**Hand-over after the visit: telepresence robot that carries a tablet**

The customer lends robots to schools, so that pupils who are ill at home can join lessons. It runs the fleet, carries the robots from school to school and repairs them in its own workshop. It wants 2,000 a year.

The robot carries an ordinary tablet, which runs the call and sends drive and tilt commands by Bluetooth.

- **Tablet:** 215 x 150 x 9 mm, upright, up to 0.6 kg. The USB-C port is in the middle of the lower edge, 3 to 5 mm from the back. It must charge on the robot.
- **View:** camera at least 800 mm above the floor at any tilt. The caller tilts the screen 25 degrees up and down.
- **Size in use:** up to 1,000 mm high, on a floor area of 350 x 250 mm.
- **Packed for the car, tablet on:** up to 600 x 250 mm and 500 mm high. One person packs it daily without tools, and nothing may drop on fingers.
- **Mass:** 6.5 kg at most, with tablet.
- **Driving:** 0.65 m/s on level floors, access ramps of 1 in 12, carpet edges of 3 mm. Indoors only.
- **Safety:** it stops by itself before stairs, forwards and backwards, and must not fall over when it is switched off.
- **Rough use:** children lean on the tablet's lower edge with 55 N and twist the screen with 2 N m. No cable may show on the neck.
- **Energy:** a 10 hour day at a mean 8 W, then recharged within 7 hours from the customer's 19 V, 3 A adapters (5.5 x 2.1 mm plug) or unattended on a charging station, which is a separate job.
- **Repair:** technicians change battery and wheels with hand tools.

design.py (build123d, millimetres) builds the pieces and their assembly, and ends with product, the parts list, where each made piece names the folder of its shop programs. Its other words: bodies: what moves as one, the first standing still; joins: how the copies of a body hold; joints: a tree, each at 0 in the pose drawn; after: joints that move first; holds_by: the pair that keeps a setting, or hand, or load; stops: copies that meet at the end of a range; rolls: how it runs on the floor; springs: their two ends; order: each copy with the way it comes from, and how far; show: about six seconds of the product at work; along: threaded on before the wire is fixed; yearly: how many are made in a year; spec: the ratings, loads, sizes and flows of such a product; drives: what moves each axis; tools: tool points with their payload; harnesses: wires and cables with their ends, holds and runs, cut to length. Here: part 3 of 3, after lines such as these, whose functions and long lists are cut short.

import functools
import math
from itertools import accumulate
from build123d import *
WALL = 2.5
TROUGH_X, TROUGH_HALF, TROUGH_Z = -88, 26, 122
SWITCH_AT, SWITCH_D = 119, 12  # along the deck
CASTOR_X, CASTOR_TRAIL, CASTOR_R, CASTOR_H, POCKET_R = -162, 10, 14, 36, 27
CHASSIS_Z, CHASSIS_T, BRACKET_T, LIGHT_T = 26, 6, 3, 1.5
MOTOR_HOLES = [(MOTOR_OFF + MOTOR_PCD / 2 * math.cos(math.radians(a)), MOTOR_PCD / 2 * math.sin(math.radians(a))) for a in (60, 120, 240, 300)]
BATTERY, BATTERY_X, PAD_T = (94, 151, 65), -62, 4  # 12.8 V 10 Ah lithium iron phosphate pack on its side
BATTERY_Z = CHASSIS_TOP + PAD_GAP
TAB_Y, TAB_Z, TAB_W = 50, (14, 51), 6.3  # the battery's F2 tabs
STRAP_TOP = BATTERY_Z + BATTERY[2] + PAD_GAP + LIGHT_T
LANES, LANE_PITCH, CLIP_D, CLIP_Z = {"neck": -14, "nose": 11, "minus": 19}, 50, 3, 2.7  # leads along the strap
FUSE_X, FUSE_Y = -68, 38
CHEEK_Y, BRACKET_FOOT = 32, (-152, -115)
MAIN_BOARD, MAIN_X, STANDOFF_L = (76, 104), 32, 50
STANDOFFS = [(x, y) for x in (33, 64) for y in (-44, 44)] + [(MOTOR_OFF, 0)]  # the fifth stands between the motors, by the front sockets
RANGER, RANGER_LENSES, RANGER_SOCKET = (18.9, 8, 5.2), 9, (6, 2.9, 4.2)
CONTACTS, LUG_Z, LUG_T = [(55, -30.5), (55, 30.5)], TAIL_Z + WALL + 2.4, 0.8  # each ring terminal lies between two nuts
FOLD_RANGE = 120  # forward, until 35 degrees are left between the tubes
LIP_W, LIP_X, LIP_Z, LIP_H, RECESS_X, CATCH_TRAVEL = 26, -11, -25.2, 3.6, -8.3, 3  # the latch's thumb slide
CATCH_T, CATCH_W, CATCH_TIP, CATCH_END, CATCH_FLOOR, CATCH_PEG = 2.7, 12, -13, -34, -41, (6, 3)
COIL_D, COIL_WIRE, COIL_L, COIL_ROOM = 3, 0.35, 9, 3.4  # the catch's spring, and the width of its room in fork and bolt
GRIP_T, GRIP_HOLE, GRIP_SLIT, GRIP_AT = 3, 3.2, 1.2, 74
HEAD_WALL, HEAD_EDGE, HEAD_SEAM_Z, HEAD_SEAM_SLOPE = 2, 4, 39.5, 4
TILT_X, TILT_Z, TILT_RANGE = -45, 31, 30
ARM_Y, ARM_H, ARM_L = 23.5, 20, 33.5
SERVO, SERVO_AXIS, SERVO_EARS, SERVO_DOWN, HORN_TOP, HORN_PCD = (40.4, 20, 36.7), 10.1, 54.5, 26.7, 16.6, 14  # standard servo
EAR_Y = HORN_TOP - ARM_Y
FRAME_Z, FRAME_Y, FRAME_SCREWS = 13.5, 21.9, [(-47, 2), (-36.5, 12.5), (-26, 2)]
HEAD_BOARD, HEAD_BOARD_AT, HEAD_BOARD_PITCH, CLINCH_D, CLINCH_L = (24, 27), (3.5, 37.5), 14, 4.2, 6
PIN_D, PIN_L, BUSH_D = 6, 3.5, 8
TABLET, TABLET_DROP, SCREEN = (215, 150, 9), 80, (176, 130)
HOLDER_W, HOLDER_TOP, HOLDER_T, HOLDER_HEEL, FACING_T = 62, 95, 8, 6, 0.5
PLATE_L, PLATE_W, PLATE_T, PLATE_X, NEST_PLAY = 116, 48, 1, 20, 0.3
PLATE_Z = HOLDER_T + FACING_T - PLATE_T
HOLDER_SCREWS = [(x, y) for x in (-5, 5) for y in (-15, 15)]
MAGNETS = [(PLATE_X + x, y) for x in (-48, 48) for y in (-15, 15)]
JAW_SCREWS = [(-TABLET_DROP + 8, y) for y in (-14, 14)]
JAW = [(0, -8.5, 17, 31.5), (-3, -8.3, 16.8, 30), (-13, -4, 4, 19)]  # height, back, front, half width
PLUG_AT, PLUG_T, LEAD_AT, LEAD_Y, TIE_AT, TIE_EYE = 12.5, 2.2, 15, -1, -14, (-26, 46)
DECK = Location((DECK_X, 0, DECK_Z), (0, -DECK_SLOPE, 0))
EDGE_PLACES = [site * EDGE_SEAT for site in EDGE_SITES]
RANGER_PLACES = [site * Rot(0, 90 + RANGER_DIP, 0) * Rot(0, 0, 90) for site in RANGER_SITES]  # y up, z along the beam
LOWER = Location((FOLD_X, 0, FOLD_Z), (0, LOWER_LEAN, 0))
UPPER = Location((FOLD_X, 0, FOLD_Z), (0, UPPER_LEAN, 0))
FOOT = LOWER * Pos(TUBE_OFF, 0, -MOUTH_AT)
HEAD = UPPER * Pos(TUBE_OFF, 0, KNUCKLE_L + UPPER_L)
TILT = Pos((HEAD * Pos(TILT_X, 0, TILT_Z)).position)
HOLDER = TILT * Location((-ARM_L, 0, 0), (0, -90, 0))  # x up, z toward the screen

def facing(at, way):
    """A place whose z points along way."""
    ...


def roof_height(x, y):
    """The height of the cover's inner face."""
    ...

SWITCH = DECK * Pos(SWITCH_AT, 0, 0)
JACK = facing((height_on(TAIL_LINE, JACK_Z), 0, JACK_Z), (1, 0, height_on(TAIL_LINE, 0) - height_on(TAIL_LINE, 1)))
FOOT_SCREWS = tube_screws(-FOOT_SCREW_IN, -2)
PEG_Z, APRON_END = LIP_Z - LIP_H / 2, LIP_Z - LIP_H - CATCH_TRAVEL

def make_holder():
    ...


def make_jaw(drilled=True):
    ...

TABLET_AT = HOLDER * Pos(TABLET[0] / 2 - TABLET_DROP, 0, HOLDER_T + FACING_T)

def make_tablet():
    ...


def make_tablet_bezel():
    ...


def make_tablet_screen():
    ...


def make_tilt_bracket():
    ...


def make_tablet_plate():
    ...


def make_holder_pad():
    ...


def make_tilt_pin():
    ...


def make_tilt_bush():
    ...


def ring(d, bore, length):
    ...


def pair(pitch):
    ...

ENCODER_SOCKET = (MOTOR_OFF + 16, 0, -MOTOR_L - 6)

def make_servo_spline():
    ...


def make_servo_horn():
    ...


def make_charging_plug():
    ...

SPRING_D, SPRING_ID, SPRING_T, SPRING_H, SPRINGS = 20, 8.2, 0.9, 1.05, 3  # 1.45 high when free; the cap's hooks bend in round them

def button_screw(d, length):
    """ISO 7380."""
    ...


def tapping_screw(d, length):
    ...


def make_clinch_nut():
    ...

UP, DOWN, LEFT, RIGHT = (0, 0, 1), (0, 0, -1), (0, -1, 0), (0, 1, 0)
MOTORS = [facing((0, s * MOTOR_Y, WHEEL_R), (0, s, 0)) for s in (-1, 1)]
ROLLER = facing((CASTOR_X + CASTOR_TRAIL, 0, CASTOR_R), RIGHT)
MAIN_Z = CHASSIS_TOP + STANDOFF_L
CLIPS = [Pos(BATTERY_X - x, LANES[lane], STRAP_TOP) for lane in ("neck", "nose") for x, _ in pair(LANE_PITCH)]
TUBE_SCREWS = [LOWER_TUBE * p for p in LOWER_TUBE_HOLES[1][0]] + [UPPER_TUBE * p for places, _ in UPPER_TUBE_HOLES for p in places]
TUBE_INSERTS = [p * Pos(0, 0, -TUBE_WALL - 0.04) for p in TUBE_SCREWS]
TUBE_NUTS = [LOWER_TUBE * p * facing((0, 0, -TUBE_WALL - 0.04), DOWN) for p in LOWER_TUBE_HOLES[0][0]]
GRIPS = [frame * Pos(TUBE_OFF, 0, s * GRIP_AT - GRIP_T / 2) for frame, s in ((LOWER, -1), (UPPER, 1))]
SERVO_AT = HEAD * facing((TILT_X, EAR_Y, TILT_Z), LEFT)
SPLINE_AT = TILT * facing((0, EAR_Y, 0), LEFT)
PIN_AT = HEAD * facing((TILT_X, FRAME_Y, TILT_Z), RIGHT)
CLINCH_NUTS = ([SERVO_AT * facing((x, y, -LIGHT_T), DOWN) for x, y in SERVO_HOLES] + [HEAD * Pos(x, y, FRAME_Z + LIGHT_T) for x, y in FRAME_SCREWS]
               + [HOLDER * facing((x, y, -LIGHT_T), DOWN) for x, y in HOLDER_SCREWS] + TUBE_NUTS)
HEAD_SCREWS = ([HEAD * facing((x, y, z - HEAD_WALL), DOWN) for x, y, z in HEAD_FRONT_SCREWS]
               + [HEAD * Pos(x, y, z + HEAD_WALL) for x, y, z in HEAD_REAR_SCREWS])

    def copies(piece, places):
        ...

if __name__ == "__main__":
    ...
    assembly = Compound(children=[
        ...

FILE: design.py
        SPLINE_AT * make_servo_spline(),  # Servo spline-1
        SPLINE_AT * make_servo_horn(),  # Servo horn-1
        TILT * make_tilt_bracket(),  # Tilt bracket-1
        *copies(button_screw(3, 4), [TILT * facing((0, -ARM_Y - LIGHT_T, z), LEFT) for z, _ in pair(HORN_PCD)]),  # Horn screw
        TILT * facing((0, -ARM_Y - LIGHT_T, 0), LEFT) * button_screw(3, 8),  # Spline screw-1
        TILT * facing((0, FRAME_Y + PIN_L - 0.75, 0), LEFT) * make_tilt_bush(),  # Tilt bush-1
        PIN_AT * Pos(0, 0, -LIGHT_T) * ring(CLINCH_D, 3, 3),  # Pin standoff-1
        *copies(make_clinch_nut(), CLINCH_NUTS),  # Clinch nut
        PIN_AT * Location((0, 0, PIN_L), (180, 0, 0)) * make_tilt_pin(),  # Tilt pin-1
        PIN_AT * Pos(0, 0, PIN_L) * button_screw(3, 5),  # Pin screw-1
        HOLDER * make_holder(),  # Holder-1
        *copies(button_screw(3, 5), [HOLDER * Pos(x, y, HEAD_WALL) for x, y in HOLDER_SCREWS]),  # Holder screw
        *copies(ring(15, 0, 3), [HOLDER * Pos(x, y, PLATE_Z - 3) for x, y in MAGNETS]),  # Magnet
        HOLDER * Pos((HOLDER_TOP - TABLET_DROP) / 2, 0, HOLDER_T) * make_holder_pad(),  # Holder pad-1
        HOLDER * make_jaw(),  # Jaw-1
        *copies(tapping_screw(2.9, 9.5), [HOLDER * facing((x, y, JAW[0][1] + 0.05), DOWN) for x, y in JAW_SCREWS]),  # Jaw screw
        HOLDER * Pos(-TABLET_DROP, 0, PLUG_AT) * make_charging_plug(),  # Charging plug-1
        HOLDER * Pos(PLATE_X, 0, PLATE_Z) * make_tablet_plate(),  # Tablet plate-1
        TABLET_AT * make_tablet(),  # Tablet-1
        TABLET_AT * make_tablet_bezel(),  # Tablet bezel-1
        TABLET_AT * make_tablet_screen(),  # Tablet screen-1
    ])


# ---- The product
def each(name, *numbers):
    """Copies by their numbers: each("Pin", 4) is Pin-1 to Pin-4, and each("Pin", 3, 4) the last two of them."""
    return [f"{name}-{k}" for k in range(numbers[0] if len(numbers) > 1 else 1, numbers[-1] + 1)]


def point(place, x=0, y=0, z=0):
    return [round(v, 3) for v in (place * Pos(x, y, z)).position]


def way(place, x=0, y=0, z=1):
    return [round(v, 6) for v in (place * Pos(x, y, z)).position - place.position]


def put(names, source=UP, travel=40):
    return {"put": [names] if isinstance(names, str) else names, "from": list(source), "travel": travel}


def put_along(names, places, travel=20):
    return [put(name, way(place), travel) for name, place in zip(names, places)]


def group(name, first, *steps):
    return {"group": name, "steps": [{"put": [first] if isinstance(first, str) else first}, *steps]}


def thread(d, pitch, start, length, male=False):
    return {"male": male, "d": d, "pitch": pitch, "from": list(start), "to": [start[0], start[1], start[2] + length]}


BLACK, WHITE, GREY, ZINC = "#1c1c1c plastic", "#f2f2f2 plastic", "#9a9a9a plastic", "zinc steel"
MADE = {"Tray": ("ABS", BLACK), "Cover": ("ABS", WHITE), "Sensor window": ("PC", "#141416 plastic"), "Light guide": ("PC", "#a8c8f0 plastic"),
        "Fin trim": ("ABS", "#8c8c8c plastic"), **dict.fromkeys(["Side strip", "Right side strip"], ("PC", "#0a6cf0 plastic")), "Wheel hub": ("ABS", WHITE), "Tyre": ("TPE", "black rubber"),
        "Wheel cap": ("ABS", GREY), "Neck foot": ("PA6-GF30", BLACK), "Hinge fork": ("PA6-GF30", BLACK), "Hinge tongue": ("PA6-GF30", BLACK),
        "Hinge cap": ("ABS", BLACK), "Head lower": ("ABS", GREY), "Head upper": ("ABS", GREY), "Holder": ("PC-ABS", "#4a4a4a plastic"), "Jaw": ("PC-ABS", "#4a4a4a plastic"),
        "Lower tube": ("aluminium 6063-T6", "aluminium"), "Upper tube": ("aluminium 6063-T6", "aluminium"),
        **dict.fromkeys(["Battery strap", "Servo frame", "Tilt bracket", "Tablet plate", "Pressure plate"], ("steel DC01", ZINC)),
        **dict.fromkeys(["Chassis", "Left motor bracket", "Right motor bracket"], ("mild steel S235", ZINC)), "Catch": ("steel C45", ZINC),
        "Neck bracket": ("mild steel S235", ZINC),
        "Battery pad": ("foam", "black foam"), "Holder pad": ("rubber", "black rubber"), "Cable grip": ("rubber", "black rubber"),
        "Friction washer": ("phenolic laminate", "#6b4423 plastic"), "Pivot bolt": ("free-cutting steel 11SMnPb30", ZINC), "Catch slide": ("ABS", BLACK),
        "Catch spring": ("spring steel", "steel"), **dict.fromkeys(["Nose hood", "Tail hood"], ("TPE", "black rubber")),
        **dict.fromkeys(["Left ranger hood", "Right ranger hood"], ("ABS", BLACK)),
        "Coupling": ("brass C360", "brass"), "Dock contact": ("brass C360", "nickel"), "Pivot sleeve": ("brass C360", "brass"), "Tilt pin": ("stainless steel 303", "stainless steel"),
        "Tilt bush": ("acetal (POM)", WHITE),
        **dict.fromkeys(["Main board", "Bumper board", "Edge board", "Lamp board", "Head board"], ("FR4", "green plastic"))}
SCREWS = {"TAPPING 2.9x9.5": ["Castor screw", "Cover screw", "Jaw screw"],
          "TAPPING 2.2x6.5": ["Sensor screw"], "TAPPING 2.2x9.5": ["Head screw"], "ISO7380 M4x6": ["Strap screw"],
          "ISO7380 M4x8": ["Chassis screw", "Bracket screw", "Wheel screw", "Foot screw"], "ISO7380 M3x6": ["Motor screw", "Board screw", "Tube screw", "Head board screw", "Servo screw", "Socket screw"],
          "ISO7380 M3x5": ["Frame screw", "Holder screw", "Pin screw"], "ISO7380 M3x8": ["Spline screw"], "ISO7380 M3x4": ["Horn screw"],
          "ISO4026 M3x4": ["Set screw"]}  # machine screws carry a nylon locking patch
STANDARD = {"Contact nut": "ISO4032 M3", "Charge socket": "JACK 5.5x2.1", "Socket nut": "ISO4035 M8x1", "Foot insert": "INSERT M4x6", "Tube insert": "INSERT M3x4",
            "Clinch standoff": "STANDOFF M3x6", "Pin standoff": "STANDOFF M3x3", "Clinch nut": "CLINCH M3", "Magnet": "MAGNET 15x3"}
MOTOR_NAME = "gear motor 37 mm, 12 V, 51:1, 146 rpm unloaded, 0.5 N m, 3.6 A stalled, Hall encoder"
SERVO_NAME = "hobby servo standard 60 g, digital, 180 deg, 2 N m at 6.8 V, with 25-tooth disc horn"
CASTOR_NAME = "swivel castor, top plate 38 x 33, 28 x 12 polyurethane, 15 kg"
SWITCH_NAME = "latching push switch 12 mm, stainless, 36 V 2 A"
TABLET_NAME = "tablet computer 8.6 inch with camera and its own cell, USB-C 5 V"
UNITS = {
    "Gear motor": {"bought": MOTOR_NAME, "material": "steel", "finish": ZINC, "grams": 195, "threads": [thread(3, 0.5, (x, y, 0), -3.6) for x, y in MOTOR_HOLES]},
    "Motor shaft": {"bought": MOTOR_NAME, "material": "steel", "finish": "steel", "grams": 7},
    "Servo": {"bought": SERVO_NAME, "material": "pa6, glass-filled", "finish": BLACK, "grams": 58},
    "Servo spline": {"bought": SERVO_NAME, "material": "brass", "finish": "brass", "grams": 2, "threads": [thread(3, 0.5, (0, 0, HORN_TOP - 1.2), -6.4)]},
    "Servo horn": {"bought": SERVO_NAME, "material": "aluminium", "finish": "aluminium", "grams": 2, "threads": [thread(3, 0.5, (0, y, HORN_TOP), -2.5) for y, _ in pair(HORN_PCD)]},
    "Castor plate": {"bought": CASTOR_NAME, "material": "steel", "finish": ZINC, "grams": 18},
    "Castor fork": {"bought": CASTOR_NAME, "material": "steel", "finish": ZINC, "grams": 13},
    "Castor hub": {"bought": CASTOR_NAME, "material": "PA6", "finish": "#b4b4b4 plastic", "grams": 3},
    "Castor roller": {"bought": CASTOR_NAME, "material": "polyurethane", "finish": BLACK, "grams": 5},
    "Battery": {"bought": "LiFePO4 lithium battery pack 12.8 V 10 Ah, 128 Wh, with 10 A BMS (protection, balancing, thermistor), 151 x 65 x 94, F2 tabs",
                "material": "ABS", "finish": "#38383c plastic", "grams": 1200},
    "Ranger": {"bought": "infrared triangulation distance sensor GP2Y0E02A, 40 to 500 mm, 40 ms, 3.3 V 26 mA, analogue output", "material": "PC", "finish": BLACK, "grams": 0.8},
    "Fuse holder": {"bought": "in-line mini blade fuse holder, self-adhesive, with fuse 32 V 5 A", "material": "PA6", "finish": BLACK, "grams": 6},
    "Power switch": {"bought": SWITCH_NAME, "material": "stainless steel 304", "finish": "stainless steel", "grams": 5, "threads": [thread(SWITCH_D, 0.75, (0, 0, 0), -12, True)]},
    "Power button": {"bought": SWITCH_NAME, "material": "stainless steel 304", "finish": "stainless steel", "grams": 0.8},
    "Switch nut": {"bought": "panel nut M12 x 0.75", "material": "brass", "finish": "nickel", "grams": 1.4, "threads": [thread(SWITCH_D, 0.75, (0, 0, 0), 3)]},
    "Standoff": {"bought": "hexagon standoff M3 x 50, male and female, brass", "material": "brass", "finish": "brass", "grams": 11,
                 "threads": [thread(3, 0.5, (0, 0, 0), -6, True), thread(3, 0.5, (0, 0, STANDOFF_L), -8)]},
    "Bracket pin": {"bought": "spring pin ISO 8752, 3 x 10", "material": "spring steel", "finish": "blackened steel", "grams": 0.35},
    "Cable clip": {"bought": "self-adhesive snap-in cable clip for 3 mm, nylon", "material": "PA6", "finish": WHITE, "grams": 0.3},
    "Disc spring": {"bought": "disc spring 20 x 8.2 x 0.9, 1.45 high, 950 N", "material": "spring steel 51CrV4", "finish": "blackened steel", "grams": 1.8},
    "Pivot nut": {"bought": "thin nylon-insert lock nut M8", "material": "steel", "finish": ZINC, "grams": 4.5, "threads": [thread(8, 1.25, (0, 0, 0), 6.7)]},
    "Charging plug": {"bought": "USB-C plug, flat right-angle, 5 V 2 A, with its 22k pull-up and leads", "material": "PVC", "finish": BLACK, "grams": 1},
    "Tablet": {"bought": TABLET_NAME, "material": "aluminium", "finish": "#8e8e8e paint", "grams": 320},
    "Tablet bezel": {"bought": TABLET_NAME, "material": "glass", "finish": "#121212 plastic", "grams": 22},
    "Tablet screen": {"bought": TABLET_NAME, "material": "glass", "finish": "#4f8ff0 plastic", "grams": 58}}

TUBE_UP, NECK_UP, NECK_DOWN, FORWARD, BACKWARD = way(LOWER), way(UPPER), way(UPPER, z=-1), (-1, 0, 0), (1, 0, 0)
SIDES = [(1, "Left", LEFT), (2, "Right", RIGHT)]
TABLET_PARTS = ["Tablet-1", "Tablet bezel-1", "Tablet screen-1"]
STRIPS = ["Side strip-1", "Right side strip-1"]
TUBE_DOWN, TUBE_FRONT = way(LOWER, z=-1), way(LOWER, -1, 0, 0)
HINGE_ORDER = [
    *put_along(each("Tube insert", 3), TUBE_INSERTS), put("Catch spring-1", TUBE_UP, 70), put("Catch-1", TUBE_UP, 60), put("Catch slide-1", TUBE_FRONT),
    group("tongue", "Hinge tongue-1", *put_along(each("Tube insert", 4, 6), TUBE_INSERTS[3:]), put("Friction washer-1", LEFT)), put("@tongue", TUBE_UP),
    put("Pivot bolt-1", RIGHT, 70), put("Pivot sleeve-1", RIGHT), group("plate", "Pressure plate-1", put("Friction washer-2", RIGHT)), put("@plate", LEFT),
    *[put(name, LEFT) for name in (*each("Disc spring", SPRINGS), "Pivot nut-1", "Hinge cap-1")],
    put("Cable grip-1", TUBE_DOWN), put("Cable grip-2", NECK_UP), put("Hinge cap-2", RIGHT)]
NECK_ORDER = [
    *HINGE_ORDER,
    group("lower tube", "Lower tube-1", *[{"put": [name], "path": [way(place, z=4), way(LOWER, z=-50)]} for name, place in zip(each("Clinch nut", 12, 14), TUBE_NUTS)]),
    put("@lower tube", TUBE_DOWN, 60), put("Upper tube-1", NECK_UP, 60),
    group("chin", "Head lower-1", *put_along(each("Tube insert", 7, 9), TUBE_INSERTS[6:])),
    put("@chin", NECK_UP, 60), *put_along(each("Tube screw", 9), TUBE_SCREWS),
    group("yoke", "Tilt bracket-1", put(each("Clinch nut", 8, 11), BACKWARD, 60)),
    group("tilt unit", "Servo frame-1", put(each("Clinch standoff", 2), RIGHT), put("Pin standoff-1", LEFT), put(each("Clinch nut", 4), RIGHT, 15), put(each("Clinch nut", 5, 7), NECK_UP),
          {"put": ["Head board-1"], "path": [[0, -4, 0], way(HEAD, z=40)]}, put(each("Head board screw", 2), LEFT, 12),
          put(["Servo-1", "Servo spline-1", "Servo horn-1"], LEFT), put(each("Servo screw", 4), LEFT),
          put("@yoke", FORWARD), put(each("Horn screw", 2) + ["Spline screw-1"], LEFT), put("Tilt bush-1", RIGHT), put("Tilt pin-1", RIGHT), put("Pin screw-1", RIGHT)),
    put("@tilt unit", NECK_UP, 60), put(each("Frame screw", 3), NECK_DOWN),
    group("holder", "Holder-1", put(each("Magnet", 4), FORWARD), put("Holder pad-1", FORWARD)),
    put("@holder", FORWARD), put(each("Holder screw", 4), FORWARD), put("Jaw-1", DOWN), put(each("Jaw screw", 2), BACKWARD, 20),
    put("Head upper-1", NECK_UP), *put_along(each("Head screw", 4), HEAD_SCREWS, 60)]
ORDER = [
    {"put": ["Tray-1"]},
    group("window", "Sensor window-1", *[put(name, way(RANGER_PLACES[k - 1], z=-1), 20) for k, side, _ in SIDES for name in (f"{side} ranger hood-1", f"Ranger-{k}")]),
    put("@window"), put(STRIPS),
    put(["Castor plate-1", "Castor fork-1", "Castor hub-1", "Castor roller-1"], DOWN), put(each("Castor screw", 4), DOWN),
    put(each("Dock contact", 2), DOWN), put(each("Contact nut", 2), travel=110), put(each("Contact nut", 3, 4), travel=110),
    *[{"put": [name], "path": [way(place, z=8), [0, 0, 100]]} for names in ("Edge board", "Sensor screw") for name, place in zip(each(names, 5), EDGE_PLACES)],
    *[step for k, name in enumerate(("Nose", "Tail"), 1) for step in (group(f"{name} sensor", f"Bumper board-{k}", put(f"{name} hood-1", DOWN)), put(f"@{name} sensor", travel=100))],
    put(each("Sensor screw", 6, 9), travel=100),
    put("Charge socket-1", way(JACK)), put("Socket nut-1", way(JACK, z=-1), 20),
    put("Chassis-1", travel=100), put(each("Chassis screw", 6), DOWN),
    put("Battery pad-1", travel=100), put("Battery-1", travel=100),
    group("strap", "Battery strap-1", put("Battery pad-2", DOWN, 80), put(["Fuse holder-1", *each("Cable clip", 4)])), put("@strap", travel=100), put(each("Strap screw", 2), travel=100),
    *[step for k, side, out in SIDES for step in (
        group(f"{side} drive", f"{side} motor bracket-1", put([f"Gear motor-{k}", f"Motor shaft-{k}"], (0, -out[1], 0)), put(each("Motor screw", 4 * k - 3, 4 * k), out)),
        {"put": [f"@{side} drive"], "path": [[0, 0, 1], [0, -17 * out[1], 0], [0, 0, 100]]})],
    put(each("Bracket pin", 4), travel=100), put(each("Bracket screw", 4), travel=100),
    group("foot", "Neck foot-1", put(each("Foot insert", 4), TUBE_DOWN), put("Neck bracket-1", TUBE_DOWN), put(each("Foot screw", 4), TUBE_DOWN, 60)),
    put("@foot", travel=100), put(each("Bracket screw", 5, 8), travel=120),
    put(each("Standoff", len(STANDOFFS)), travel=100), put("Main board-1"), put(each("Board screw", len(STANDOFFS))),
    *[step for k, side, out in SIDES for step in (
        put(f"Coupling-{k}", out), put(f"Set screw-{k}", DOWN), group(f"{side} wheel", f"Wheel hub-{k}", {"put": [f"Tyre-{k}"], "in_place": "poured"}),  # moulded on
        put(f"@{side} wheel", out), put(f"Wheel screw-{k}", out), put(f"Wheel cap-{k}", out))],
    group("cover", "Cover-1", put(each("Fin trim", 2)), put("Light guide-1", DOWN, 60), put("Lamp board-1", DOWN, 60), put(each("Sensor screw", 10, 11), DOWN, 60),
          put(["Power switch-1", "Power button-1"], way(SWITCH)), put("Switch nut-1", way(SWITCH, z=-1), 90)),
    {"put": ["@cover"], "path": [[0, 0, 19], way(LOWER, z=120)]}, put(each("Cover screw", 6), DOWN, 110),
    group("neck", "Hinge fork-1", *NECK_ORDER),  # built and tried as a unit; three screws and a plug take it off again, and then the cover lifts away
    put("@neck", TUBE_UP, 60), *put_along(each("Socket screw", 3), [FOOT * p for p in FOOT_SCREWS]),
    group("tablet", TABLET_PARTS, put("Tablet plate-1", BACKWARD), put("Charging plug-1", DOWN, 20)),
    {"put": ["@tablet"], "path": [[-1, 0, 0], [0, 0, 3], [-40, 0, 0]]}]


# ---- Wiring
def socket(board, reference, **more):
    return {"board": board, "ref": reference, **more}


def end(on, by, at, out, **more):
    return {"on": on, "by": by, "at": list(at), "out": list(out), **more}


def in_clips(first):
    """The two clips on the battery strap, out of which a lead is lifted when the battery is changed."""
    return {name: {"by": f"Cable clip-{k}", "at": point(CLIPS[k - 1], z=CLIP_Z), "along": FORWARD} for k, name in enumerate("tu", first)}


def taped(on, *at, along=FORWARD):
    return {"by": "tape", "on": on, "at": list(at), "along": along}


def tied(k, side):
    """A tie round standoff k and a lead that runs down its front (-1) or back (1)."""
    x, y = STANDOFFS[k - 1]
    return {"tie": f"Standoff-{k}", "at": [x + 5 * side, y, MAIN_Z - 20], "along": DOWN}


def on_cheek(y, z=57):
    """A strip of tape across a lead on a cheek of the neck bracket."""
    return taped("Neck bracket-1", BRACKET_FOOT[0], y, z)


def braided(*via):
    return {"via": list(via), "cover": "braid"}


def pin_to_pin(size, *wires):
    """Wires of (net, colour, amps) from each pin of end a to the same pin of end b."""
    return [[net, f"a.{pin}", f"b.{pin}", f"{size} {colour}", amps] for pin, (net, colour, amps) in enumerate(wires, 1)]


def bumper_wires(name, edges, *more):
    return pin_to_pin("AWG28", ("+3V3", "red", 0.2), ("GND", "black", 0.2), ("IR_TX", "green", 0.01), (f"{name}_A>EYE_A", "blue", 0.01), (f"{name}_B>EYE_B", "white", 0.01),
                      ("FLOOR_TX", "orange", 0.01), *[(f"{name}_{k}>EDGE_{k}", colour, 0.01) for k, colour in enumerate(("yellow", "brown", "grey")[:edges], 1)], *more)


def edge_lead(name, board, bumper, channel, *run, **holds):
    """From a bumper board to an edge board."""
    return {"name": f"{name} edge lead", "after": "Bracket screw-8",
            "ends": {"a": socket(f"Bumper board-{bumper}", f"J{channel + 1}", keyed="each lead goes to the socket on its own side"), "b": socket(f"Edge board-{board}", "J1", after="Sensor screw-5")},
            "holds": holds, "runs": [["a", *run, "b"]],
            "wires": pin_to_pin("AWG28", ("+3V3", "red", 0.06), ("GND", "black", 0.01), ("FLOOR", "orange", 0.06), (f"EDGE_{channel}>EDGE", "yellow", 0.01))}


MAIN = "Main board-1"
TABS = [(BATTERY_X - BATTERY[0] / 2 - 4, TAB_Y + 7, BATTERY_Z + z) for z in TAB_Z]
# Rails
#   CHARGE   19 V 3 A from the socket or the dock contacts, each behind its own diode, so that the bare contacts are never live (Charge lead)
#   VBAT     battery through its 5 A fuse, 12.8 V; charger U7 gives it 1.94 A up to 14.2 V and stops when it is full; its own BMS guards cells and temperature
#   VSYS     CHARGE through D8, or else VBAT through Q3; CHARGE shuts Q3 off, so that the charger's shunt carries the battery's current alone
#   VIN      VSYS through Q1, 12.8 V, or 18 V on charge, 5 A at most; the power switch works Q1's gate (Switch lead) and so cuts all drives
#   +6V8     converter U4, 6.8 V 3 A: tilt servo, through F2 (Neck cable, Servo lead)
#   +5V      converter U5, 5 V 3 A: U6, and the tablet through F3 (Neck cable, Tablet lead); D4 shuts both converters off under about 11 V
#   +3V3     regulator U6, 3.3 V 0.4 A: controller U1, encoders, sensors, lamps
# Loads and inputs
#   gear motors      bridges U2 and U3, limited to 1.9 A and pulsed to 12 V at most; their encoders go to U1 (Left and Right motor lead)
#   tilt servo       pulse from U1 (Neck cable, Servo lead)
#   bumper boards    obstacle and dock sensors to U1; they also hand on the edge boards and rangers (Nose lead, Tail lead)
#   edge boards      U1 pulses their lamps and reads lit less dark through U9 to U11; no difference, from a drop or from dazzle, brakes (edge leads)
#   rangers          about 1.5 V for the floor at 236, to U1 through U8 (Left and Right ranger lead)
#   charger          input voltage and charge state to U1 through U8
#   lamp board       four outputs of U1 (Lamp lead)
# U1 ramps the drives at 1.5 m/s2, 0.6 of what lifts the nose. Braking at that rate takes a tyre friction of 0.31.
# It runs at 0.73 m/s while both rangers measure the floor: with 60 ms of delay it stops in 44 + 178 = 222, and they look 260 ahead of the castor.
# On any other reading it slows to 0.4 m/s: with 20 ms it stops in 8 + 53 = 61, and the nose's edge board looks 120 ahead. In reverse it keeps to 0.15 m/s.
NECK_WIRES = pin_to_pin("AWG24 PTFE", ("+6V8_TILT", "red", 0.9), ("GND", "black", 0.8), ("TILT", "yellow", 0.01), ("GND", "black", 0.8), ("+5V_USB", "orange", 1.2), ("GND", "black", 0.8))
NECK_PLUG = point(FOOT, 0, 0, 18)  # the pair stands out of the foot, and the tube is lowered over it
HARNESSES = [
    {"name": "Fuse lead", "after": "Board screw-5",
     "ends": {"a": end("Battery-1", f"spade {TAB_W}", TABS[1], LEFT, after="Strap screw-2"), "b": end("Fuse holder-1", "lead", (FUSE_X - 14, FUSE_Y, STRAP_TOP + 5), FORWARD)},
     "runs": [["a", 56, [-114, 36, 96], [-107, 37, 108], "b"]], "wires": pin_to_pin("AWG20", ("BAT+", "red", 4))},
    {"name": "Battery lead", "after": "Board screw-5",
     "ends": {"a": socket(MAIN, "J1"), "fuse": end("Fuse holder-1", "lead", (FUSE_X + 14, FUSE_Y, STRAP_TOP + 5), BACKWARD), "minus": end("Battery-1", f"spade {TAB_W}", TABS[0], LEFT, after="Strap screw-2")},
     "holds": {name: taped("Battery strap-1", BATTERY_X - x, LANES["minus"], STRAP_TOP + 1) for name, (x, _) in zip("tu", pair(LANE_PITCH - 26))},
     "runs": [["a", 90, [15, 35, 111], [-20, 37, 109], "fuse"], ["a", 92, [15, 29, 111], [-20, 21, 108], "t", 24, "u", 110, [-113, 25, 100], [-113, 28, 60], "minus"]],
     "wires": [["VBAT", "a.1", "fuse.1", "AWG20 red", 4], ["GND", "a.2", "minus.1", "AWG20 black", 4]]},
    {"name": "Switch lead", "after": "Switch nut-1",  # this and the lamp lead stay in the cover, and are unplugged at the main board
     "ends": {"a": socket(MAIN, "J2", after="@cover"), "b": end("Power switch-1", "solder", point(SWITCH, 1.4, 0, -22), BACKWARD, row=RIGHT, pitch=5)},
     "holds": {"t": taped("Cover-1", -50, 0, TROUGH_Z - WALL - 1.2)},
     "runs": [{"via": ["a", 160, [24, 47, 106], [44, 38, 110], [34, 10, 112], [-20, 0, 115], "t", 48, "b"], "cover": "twisted"}],
     "wires": pin_to_pin("AWG26 silicone", ("KEY", "orange", 0.01), ("GND", "black", 0.01))},
    {"name": "Charge lead", "after": "Board screw-5",
     "ends": {"a": socket(MAIN, "J11"), "jack": end("Charge socket-1", "solder", point(JACK, z=-13), way(JACK, z=-1), row=RIGHT, pitch=4, after="Socket nut-1"),
              **{name: end(f"Dock contact-{k}", "ring M3", (*CONTACTS[k - 1], LUG_Z), BACKWARD, row=UP, after="Contact nut-2") for k, name in ((1, "minus"), (2, "plus"))}},
     "holds": {"t": tied(4, -1), "y": {"at": [59, 28, 48], "along": LEFT}},
     "runs": [["a", 75, [48, 54, 103], [48, 57, 82], "t", 25, "y", 40, [60, 6, 54], "jack"], ["y", 90, [66, 8, 42], [70, -24, 42], [72, -30, 26], "minus"],
              ["y", 60, [64, 17, 45], [71, 26, 38], [72, 30, 26], "plus"]],
     "wires": [["JACK", "a.1", "jack.1", "AWG24 red", 2.4], ["GND", "a.2", "jack.2", "AWG24 black", 2.4],
               ["DOCK", "a.3", "plus.1", "AWG24 red", 2.4], ["GND", "a.4", "minus.1", "AWG24 black", 2.4]]},
    *[{"name": f"{side} motor lead", "after": "Board screw-5",
       "ends": {"a": socket(MAIN, f"J{8 + k}"), "b": end(f"Gear motor-{k}", "JST PH 6", point(MOTORS[k - 1], *ENCODER_SOCKET), BACKWARD, row=UP, after="Bracket screw-4")},
       "holds": {"t": tied(k, 1)}, "runs": [["a", 70, [20, 52 * s, 101], [33, 56 * s, 82], "t", 60, [39, 35 * s, 48], [38, 20 * s, 54], "b"]],
       "wires": pin_to_pin("AWG26", (f"MOTOR_{side[0]}1", "red", 1), ("+3V3", "blue", 0.02), (f"ENC_{side[0]}A", "yellow", 0.01), (f"ENC_{side[0]}B", "green", 0.01),
                           ("GND", "black", 0.02), (f"MOTOR_{side[0]}2", "white", 1))} for k, side, (_, s, _) in SIDES],
    edge_lead("Nose", 1, 1, 3, 55, [-190, -9, 76], [-178, -6, 66]),
    *[edge_lead(side, 1 + k, 1, k, 80, [-196, 28 * s, 76], [-186, 42 * s, 62], [-168, 37 * s, 50], "t", 50, [-130, 42 * s, 49], t=on_cheek(s * (CHEEK_Y + BRACKET_T + 1.1), 50)) for k, side, (_, s, _) in SIDES],
    *[edge_lead(f"{side} rear", 3 + k, 2, 3 - k, 70, [53, 26 * s, 48], [52, 50 * s, 44]) for k, side, (_, s, _) in SIDES],
    *[{"name": f"{side} ranger lead", "after": "Sensor screw-9",
       "ends": {"a": socket("Bumper board-1", f"J{4 + k}", keyed="each lead goes to the socket on its own side"),
                "b": end(f"Ranger-{k}", "JST SH 4", point(place, z=-RANGER[2] - RANGER_SOCKET[2]), way(place, z=-1), row=way(place, 1, 0, 0))},
       "runs": [["a", 50, [-202, 22 * s, 73], [-186, 26 * s, 70], "b"]],
       "wires": pin_to_pin("AWG28", ("+3V3_RANGER", "red", 0.04), ("GND", "black", 0.04), (f"RANGE_{k}", "yellow", 0.01), ("+3V3_RANGER", "orange", 0.01))}
      for (k, side, (_, s, _)), place in zip(SIDES, RANGER_PLACES)],
    {"name": "Nose lead", "after": "Board screw-5", "ends": {"a": socket(MAIN, "J5"), "b": socket("Bumper board-1", "J1", after="Sensor screw-9")},
     "holds": {**in_clips(3), "v": on_cheek(CHEEK_Y - 1.6)},
     "runs": [["a", 55, [-9, 8, 108], "t", 51, "u", 105, [-110, 14, 108], [-121, 18, 96], [-130, 26, 62], "v", 67, [-172, 24, 62], [-188, 10, 77], "b"]],
     "wires": bumper_wires("NOSE", 3, ("RANGE_1", "violet", 0.01), ("RANGE_2", "pink", 0.01))},
    {"name": "Tail lead", "after": "Board screw-5", "ends": {"a": socket(MAIN, "J6", keyed="wired pin to pin, so that either end may go here"), "b": socket("Bumper board-2", "J1", after="Bracket screw-4")}, "holds": {"t": tied(3, -1)},
     "runs": [["a", 60, [48, -53, 97], [48, -56, 82], "t", 62, [57, -32, 53], [55, -10, 52], "b"]], "wires": bumper_wires("TAIL", 2)},

    {"name": "Lamp lead", "after": "Switch nut-1", "ends": {"a": socket(MAIN, "J4", after="@cover"), "b": socket("Lamp board-1", "J1")},
     "holds": {name: taped("Cover-1", x, -42, round(roof_height(x, -42) - 1.3, 1), along=way(DECK, -1, 0, 0)) for name, x in (("t", -55), ("u", -135))},
     "runs": [{"via": ["a", 170, [24, -30, 108], [40, -36, 112], [22, -48, 116], [-25, -44, 128], "t", 88, "u", 130, [-165, -37, 101], [-192, -38, 86], [-201, -26, 72], [-202, -8, 67], "b"],
               "cover": "ties"}],
     "wires": pin_to_pin("AWG28", ("GND", "black", 0.03), *[(f"LAMP{k}", colour, 0.01) for k, colour in enumerate(("brown", "red", "orange", "yellow"), 1)])},
    {"name": "Foot lead", "after": "Board screw-5",
     "ends": {"a": socket(MAIN, "J3"), "b": {"by": "JST SM 6", "at": NECK_PLUG, "out": TUBE_DOWN, "row": RIGHT, "mates": "Neck cable.a"}},
     "holds": {**in_clips(1), "v": on_cheek(1.6 - CHEEK_Y)},
     "runs": [["a", 50, [-9, -13, 108], "t", 51, "u", 107, [-110, -16, 108], [-121, -20, 96], [-130, -27, 62], "v", 133, [-168, -20, 57], [-176, -5, 64], point(FOOT, 1, 0, -68), point(FOOT, 1, 0, -30), "b"]],
     "wires": NECK_WIRES},
    {"name": "Neck cable", "after": "Hinge cap-1",  # its head end is led through the open hinge on the bench; grips, tubes and the second cap follow
     "ends": {"a": {"by": "JST SM 6", "at": NECK_PLUG, "out": TUBE_UP, "row": RIGHT, "mates": "Foot lead.b"}, "b": socket("Head board-1", "J1", after="Frame screw-3", fitted_in_place=True)},
     "holds": {"fork": {"by": "Cable grip-1", "at": point(GRIPS[0], z=GRIP_T / 2), "along": TUBE_UP},
               "tongue": {"by": "Cable grip-2", "at": point(GRIPS[1], z=GRIP_T / 2), "along": NECK_UP}},
     "runs": [braided("a", 280, *[point(FOOT, 8 * math.sin(k * math.pi / 2), 15 * math.cos(k * math.pi / 2), 60 + 14 * k) for k in range(11)], "fork",
                      162, point(LOWER, 6, 14, -30), point(LOWER, 4, 14.3, -13), point(LOWER, 0, 8, 0), point(UPPER, 3, 1, 14), "tongue", 304, point(HEAD, 0, -2, -30), point(HEAD, 3, -6, 22), "b")],
     "wires": NECK_WIRES},
    {"name": "Servo lead", "after": "Frame screw-3",
     "ends": {"a": socket("Head board-1", "J2"), "b": end("Servo-1", "lead", point(SERVO_AT, -SERVO_AXIS, 0, 4 - SERVO_DOWN), way(HEAD, -1, 0, 0), row=NECK_UP, pitch=1.2)},
     "runs": [["a", 125, point(HEAD, 6, -6, 52), point(HEAD, -12, 4, 56), point(HEAD, -50, 16, 48), point(HEAD, -61, 16, 39), "b"]],
     "wires": pin_to_pin("AWG26", ("PULSE", "orange", 0.01), ("+6V8_TILT", "red", 0.9), ("GND", "brown", 0.8))},
    {"name": "Tablet lead", "after": "Jaw screw-2",
     "ends": {"a": socket("Head board-1", "J3", fitted_in_place=True), "b": end("Charging plug-1", "lead", point(HOLDER, -TABLET_DROP - PLUG_T / 2, 0, PLUG_AT - 7.5), BACKWARD, row=RIGHT, pitch=1.2)},
     "holds": {"t": {"tie": "Servo frame-1", "at": point(HEAD, TIE_EYE[0], EAR_Y + LIGHT_T + 1.2, TIE_EYE[1] + 2.2), "along": way(HEAD, -1, 0, 0)},
               "u": {"tie": "Holder-1", "at": point(HOLDER, TIE_AT, LEAD_Y, HEAD_WALL + 1.2), "along": DOWN}},
     "runs": [["a", 32, point(HEAD, -7, -3, 48), "t", 98, point(HEAD, -55, LEAD_Y, 47), point(HOLDER, LEAD_AT, LEAD_Y, -6), point(HOLDER, LEAD_AT, LEAD_Y, 2),
               "u", 100, point(HOLDER, -42, 0, 4.5), point(HOLDER, -56, 16, 3), point(HOLDER, -70, 2, -1), "b"]],
     "wires": pin_to_pin("AWG26 silicone", ("+5V_USB", "red", 1.2), ("GND", "black", 1.2))}]

product = {
    "name": "Folding-neck telepresence robot",
    "yearly": 2000,
    "pieces": {**{name: {"folder": name.lower().replace(" ", "_"), "material": material, "finish": finish} for name, (material, finish) in MADE.items()},
               **{name: {"bought": size, "finish": "blackened steel"} for size, names in SCREWS.items() for name in names},
               **{name: {"bought": size} for name, size in STANDARD.items()}, **UNITS},
    "bodies": {"base": ["Tray-1"],
               **{f"{side.lower()} wheel": [f"{name}-{k}" for name in ("Motor shaft", "Coupling", "Set screw", "Wheel hub", "Tyre", "Wheel screw", "Wheel cap")] for k, side, _ in SIDES},
               "castor fork": ["Castor fork-1"], "castor roller": ["Castor hub-1", "Castor roller-1"], "button": ["Power button-1"], "catch": ["Catch-1", "Catch slide-1"],
               "upper neck": ["Hinge tongue-1", "Pivot bolt-1", "Pivot sleeve-1", *each("Friction washer", 2), "Pressure plate-1", *each("Disc spring", SPRINGS), "Pivot nut-1",
                              "Cable grip-2", "Upper tube-1", *each("Tube insert", 4, 9), *each("Tube screw", 4, 9), "Head lower-1", "Head upper-1", *each("Head screw", 4),
                              "Servo frame-1", *each("Frame screw", 3), *each("Clinch nut", 7), "Pin standoff-1", *each("Clinch standoff", 2), "Head board-1", *each("Head board screw", 2), "Servo-1",
                              *each("Servo screw", 4), "Tilt pin-1", "Pin screw-1"],
               "holder": ["Servo spline-1", "Servo horn-1", "Tilt bracket-1", *each("Horn screw", 2), "Spline screw-1", "Tilt bush-1", "Holder-1", *each("Holder screw", 4),
                          *each("Clinch nut", 8, 11), *each("Magnet", 4), "Holder pad-1", "Jaw-1", *each("Jaw screw", 2), "Charging plug-1", "Tablet plate-1", *TABLET_PARTS]},
    "joins": [*[[name, "Tray-1", "glue"] for name in ["Sensor window-1", *STRIPS]], ["Nose hood-1", "Bumper board-1", "glue"], ["Tail hood-1", "Bumper board-2", "glue"],
              *[[f"{side} ranger hood-1", name, "glue"] for k, side, _ in SIDES for name in ("Sensor window-1", f"Ranger-{k}")],
              *[[name, "Cover-1", "glue"] for name in ["Light guide-1", *each("Fin trim", 2)]],
              *[[f"Tyre-{k}", f"Wheel hub-{k}", "overmould"] for k in (1, 2)], *[[f"Wheel cap-{k}", f"Wheel hub-{k}", "snap"] for k in (1, 2)],
              ["Battery pad-1", "Chassis-1", "glue"], *[[name, "Battery strap-1", "glue"] for name in ["Battery pad-2", "Fuse holder-1", *each("Cable clip", 4)]],
              *[[name, host, "press"] for k, side, _ in SIDES for name in each("Bracket pin", 2 * k - 1, 2 * k) for host in ("Chassis-1", f"{side} motor bracket-1")],
              *[[name, "Neck foot-1", "press"] for name in each("Foot insert", 4)],  # these and the tube inserts are knurled and set hot
              *[[name, host, "press"] for name, host in zip(each("Tube insert", 9), ["Hinge fork-1"] * 3 + ["Hinge tongue-1"] * 3 + ["Head lower-1"] * 3)],
              *[[name, "Hinge fork-1", "snap"] for name in each("Hinge cap", 2)], *[[name, "Tilt bracket-1", "press"] for name in each("Clinch nut", 8, 11)],
              *[[name, "Servo frame-1", "press"] for name in ["Pin standoff-1", *each("Clinch standoff", 2), *each("Clinch nut", 7)]],
              *[[name, "Lower tube-1", "press"] for name in each("Clinch nut", 12, 14)],
              ["Cable grip-1", "Hinge fork-1", "press"], ["Cable grip-2", "Hinge tongue-1", "press"], ["Pivot sleeve-1", "Hinge tongue-1", "press"],
              ["Friction washer-1", "Hinge tongue-1", "glue"], ["Friction washer-2", "Pressure plate-1", "glue"], ["Catch slide-1", "Catch-1", "glue"],
              ["Tilt bush-1", "Tilt bracket-1", "press"], *[[name, "Holder-1", "glue"] for name in ["Holder pad-1", *each("Magnet", 4)]],
              ["Charging plug-1", "Tablet-1", "press"], *[[name, "Tablet-1", "glue"] for name in ("Tablet plate-1", *TABLET_PARTS[1:])],  # bezel and screen are one bonded glass
              *[["Tablet plate-1", name, "magnet"] for name in each("Magnet", 4)]],
    "joints": [*[{"name": f"{side.lower()} wheel", "type": "hinge", "on": "base", "moves": f"{side.lower()} wheel", "at": point(MOTORS[k - 1]), "axis": LEFT} for k, side, _ in SIDES],
               {"name": "castor swivel", "type": "hinge", "on": "base", "moves": "castor fork", "at": [CASTOR_X, 0, CASTOR_H - 4], "axis": UP},
               {"name": "castor roller", "type": "hinge", "on": "castor fork", "moves": "castor roller", "at": point(ROLLER), "axis": LEFT},
               {"name": "neck fold", "type": "hinge", "on": "base", "moves": "upper neck", "at": point(UPPER), "axis": LEFT, "range": [0, FOLD_RANGE],
                "after": {"catch": CATCH_TRAVEL}, "holds_by": ["Friction washer-1", "Hinge fork-1"]},
               {"name": "head tilt", "type": "hinge", "on": "upper neck", "moves": "holder", "at": point(TILT), "axis": RIGHT, "range": [-TILT_RANGE, TILT_RANGE]},
               {"name": "catch", "type": "slide", "on": "base", "moves": "catch", "at": point(LOWER, z=PEG_Z), "axis": TUBE_DOWN, "range": [0, CATCH_TRAVEL]},
               {"name": "power button", "type": "slide", "on": "base", "moves": "button", "at": point(SWITCH), "axis": way(SWITCH, z=-1), "range": [0, 1.5],
                "holds_by": ["Power switch-1", "Power button-1"]}],
    "stops": [{"joint": "neck fold", "at": angle, "between": ["Hinge tongue-1", "Hinge fork-1"]} for angle in (0, FOLD_RANGE)],
    "springs": [{"copy": "Catch spring-1", "from": ["base", point(LOWER, z=CATCH_FLOOR)], "to": ["catch", point(LOWER, z=CATCH_FLOOR + COIL_L)]}],
    "rolls": {"along": FORWARD, "wheels": [["left wheel", "Tyre-1"], ["right wheel", "Tyre-2"], ["castor roller", "Castor roller-1"]]},
    "drives": [*[{"joint": f"{side.lower()} wheel", "by": [f"Gear motor-{k}", f"Motor shaft-{k}"], "rated": 0.5, "peak": 1.0, "speed": 734} for k, side, _ in SIDES],
               {"joint": "head tilt", "by": ["Servo-1", "Servo spline-1"], "rated": 0.66, "peak": 2.0, "speed": 40}],
    "tools": [{"on": "Holder-1", "at": point(TABLET_AT, z=TABLET[2] / 2), "payload_kg": 0.6}],
    "harnesses": HARNESSES,
    "order": ORDER,
    "show": [{"move": {"roll": 350}, "seconds": 1.5}, {"move": {"head tilt": 30}, "seconds": 0.8}, {"move": {"head tilt": -30}, "seconds": 1.5},
             {"move": {"head tilt": 0, "roll": 0}, "seconds": 1.2}, {"move": {"catch": CATCH_TRAVEL}, "seconds": 0.2},
             {"move": {"neck fold": FOLD_RANGE}, "seconds": 1.2}, {"move": {"neck fold": 0}, "seconds": 1.2}, {"move": {"catch": 0}, "seconds": 0.2}],
    "spec": {"size": [None, 220, 900], "grams": 6500, "volts": 12.8, "watts": 8, "run_hours": 10,
             "loads": [{"joint": "head tilt", "newton_metres": 2}, {"on": "Jaw-1", "newtons": 55, "way": DOWN, "at": point(HOLDER, -TABLET_DROP, 0, PLUG_AT)}]}}
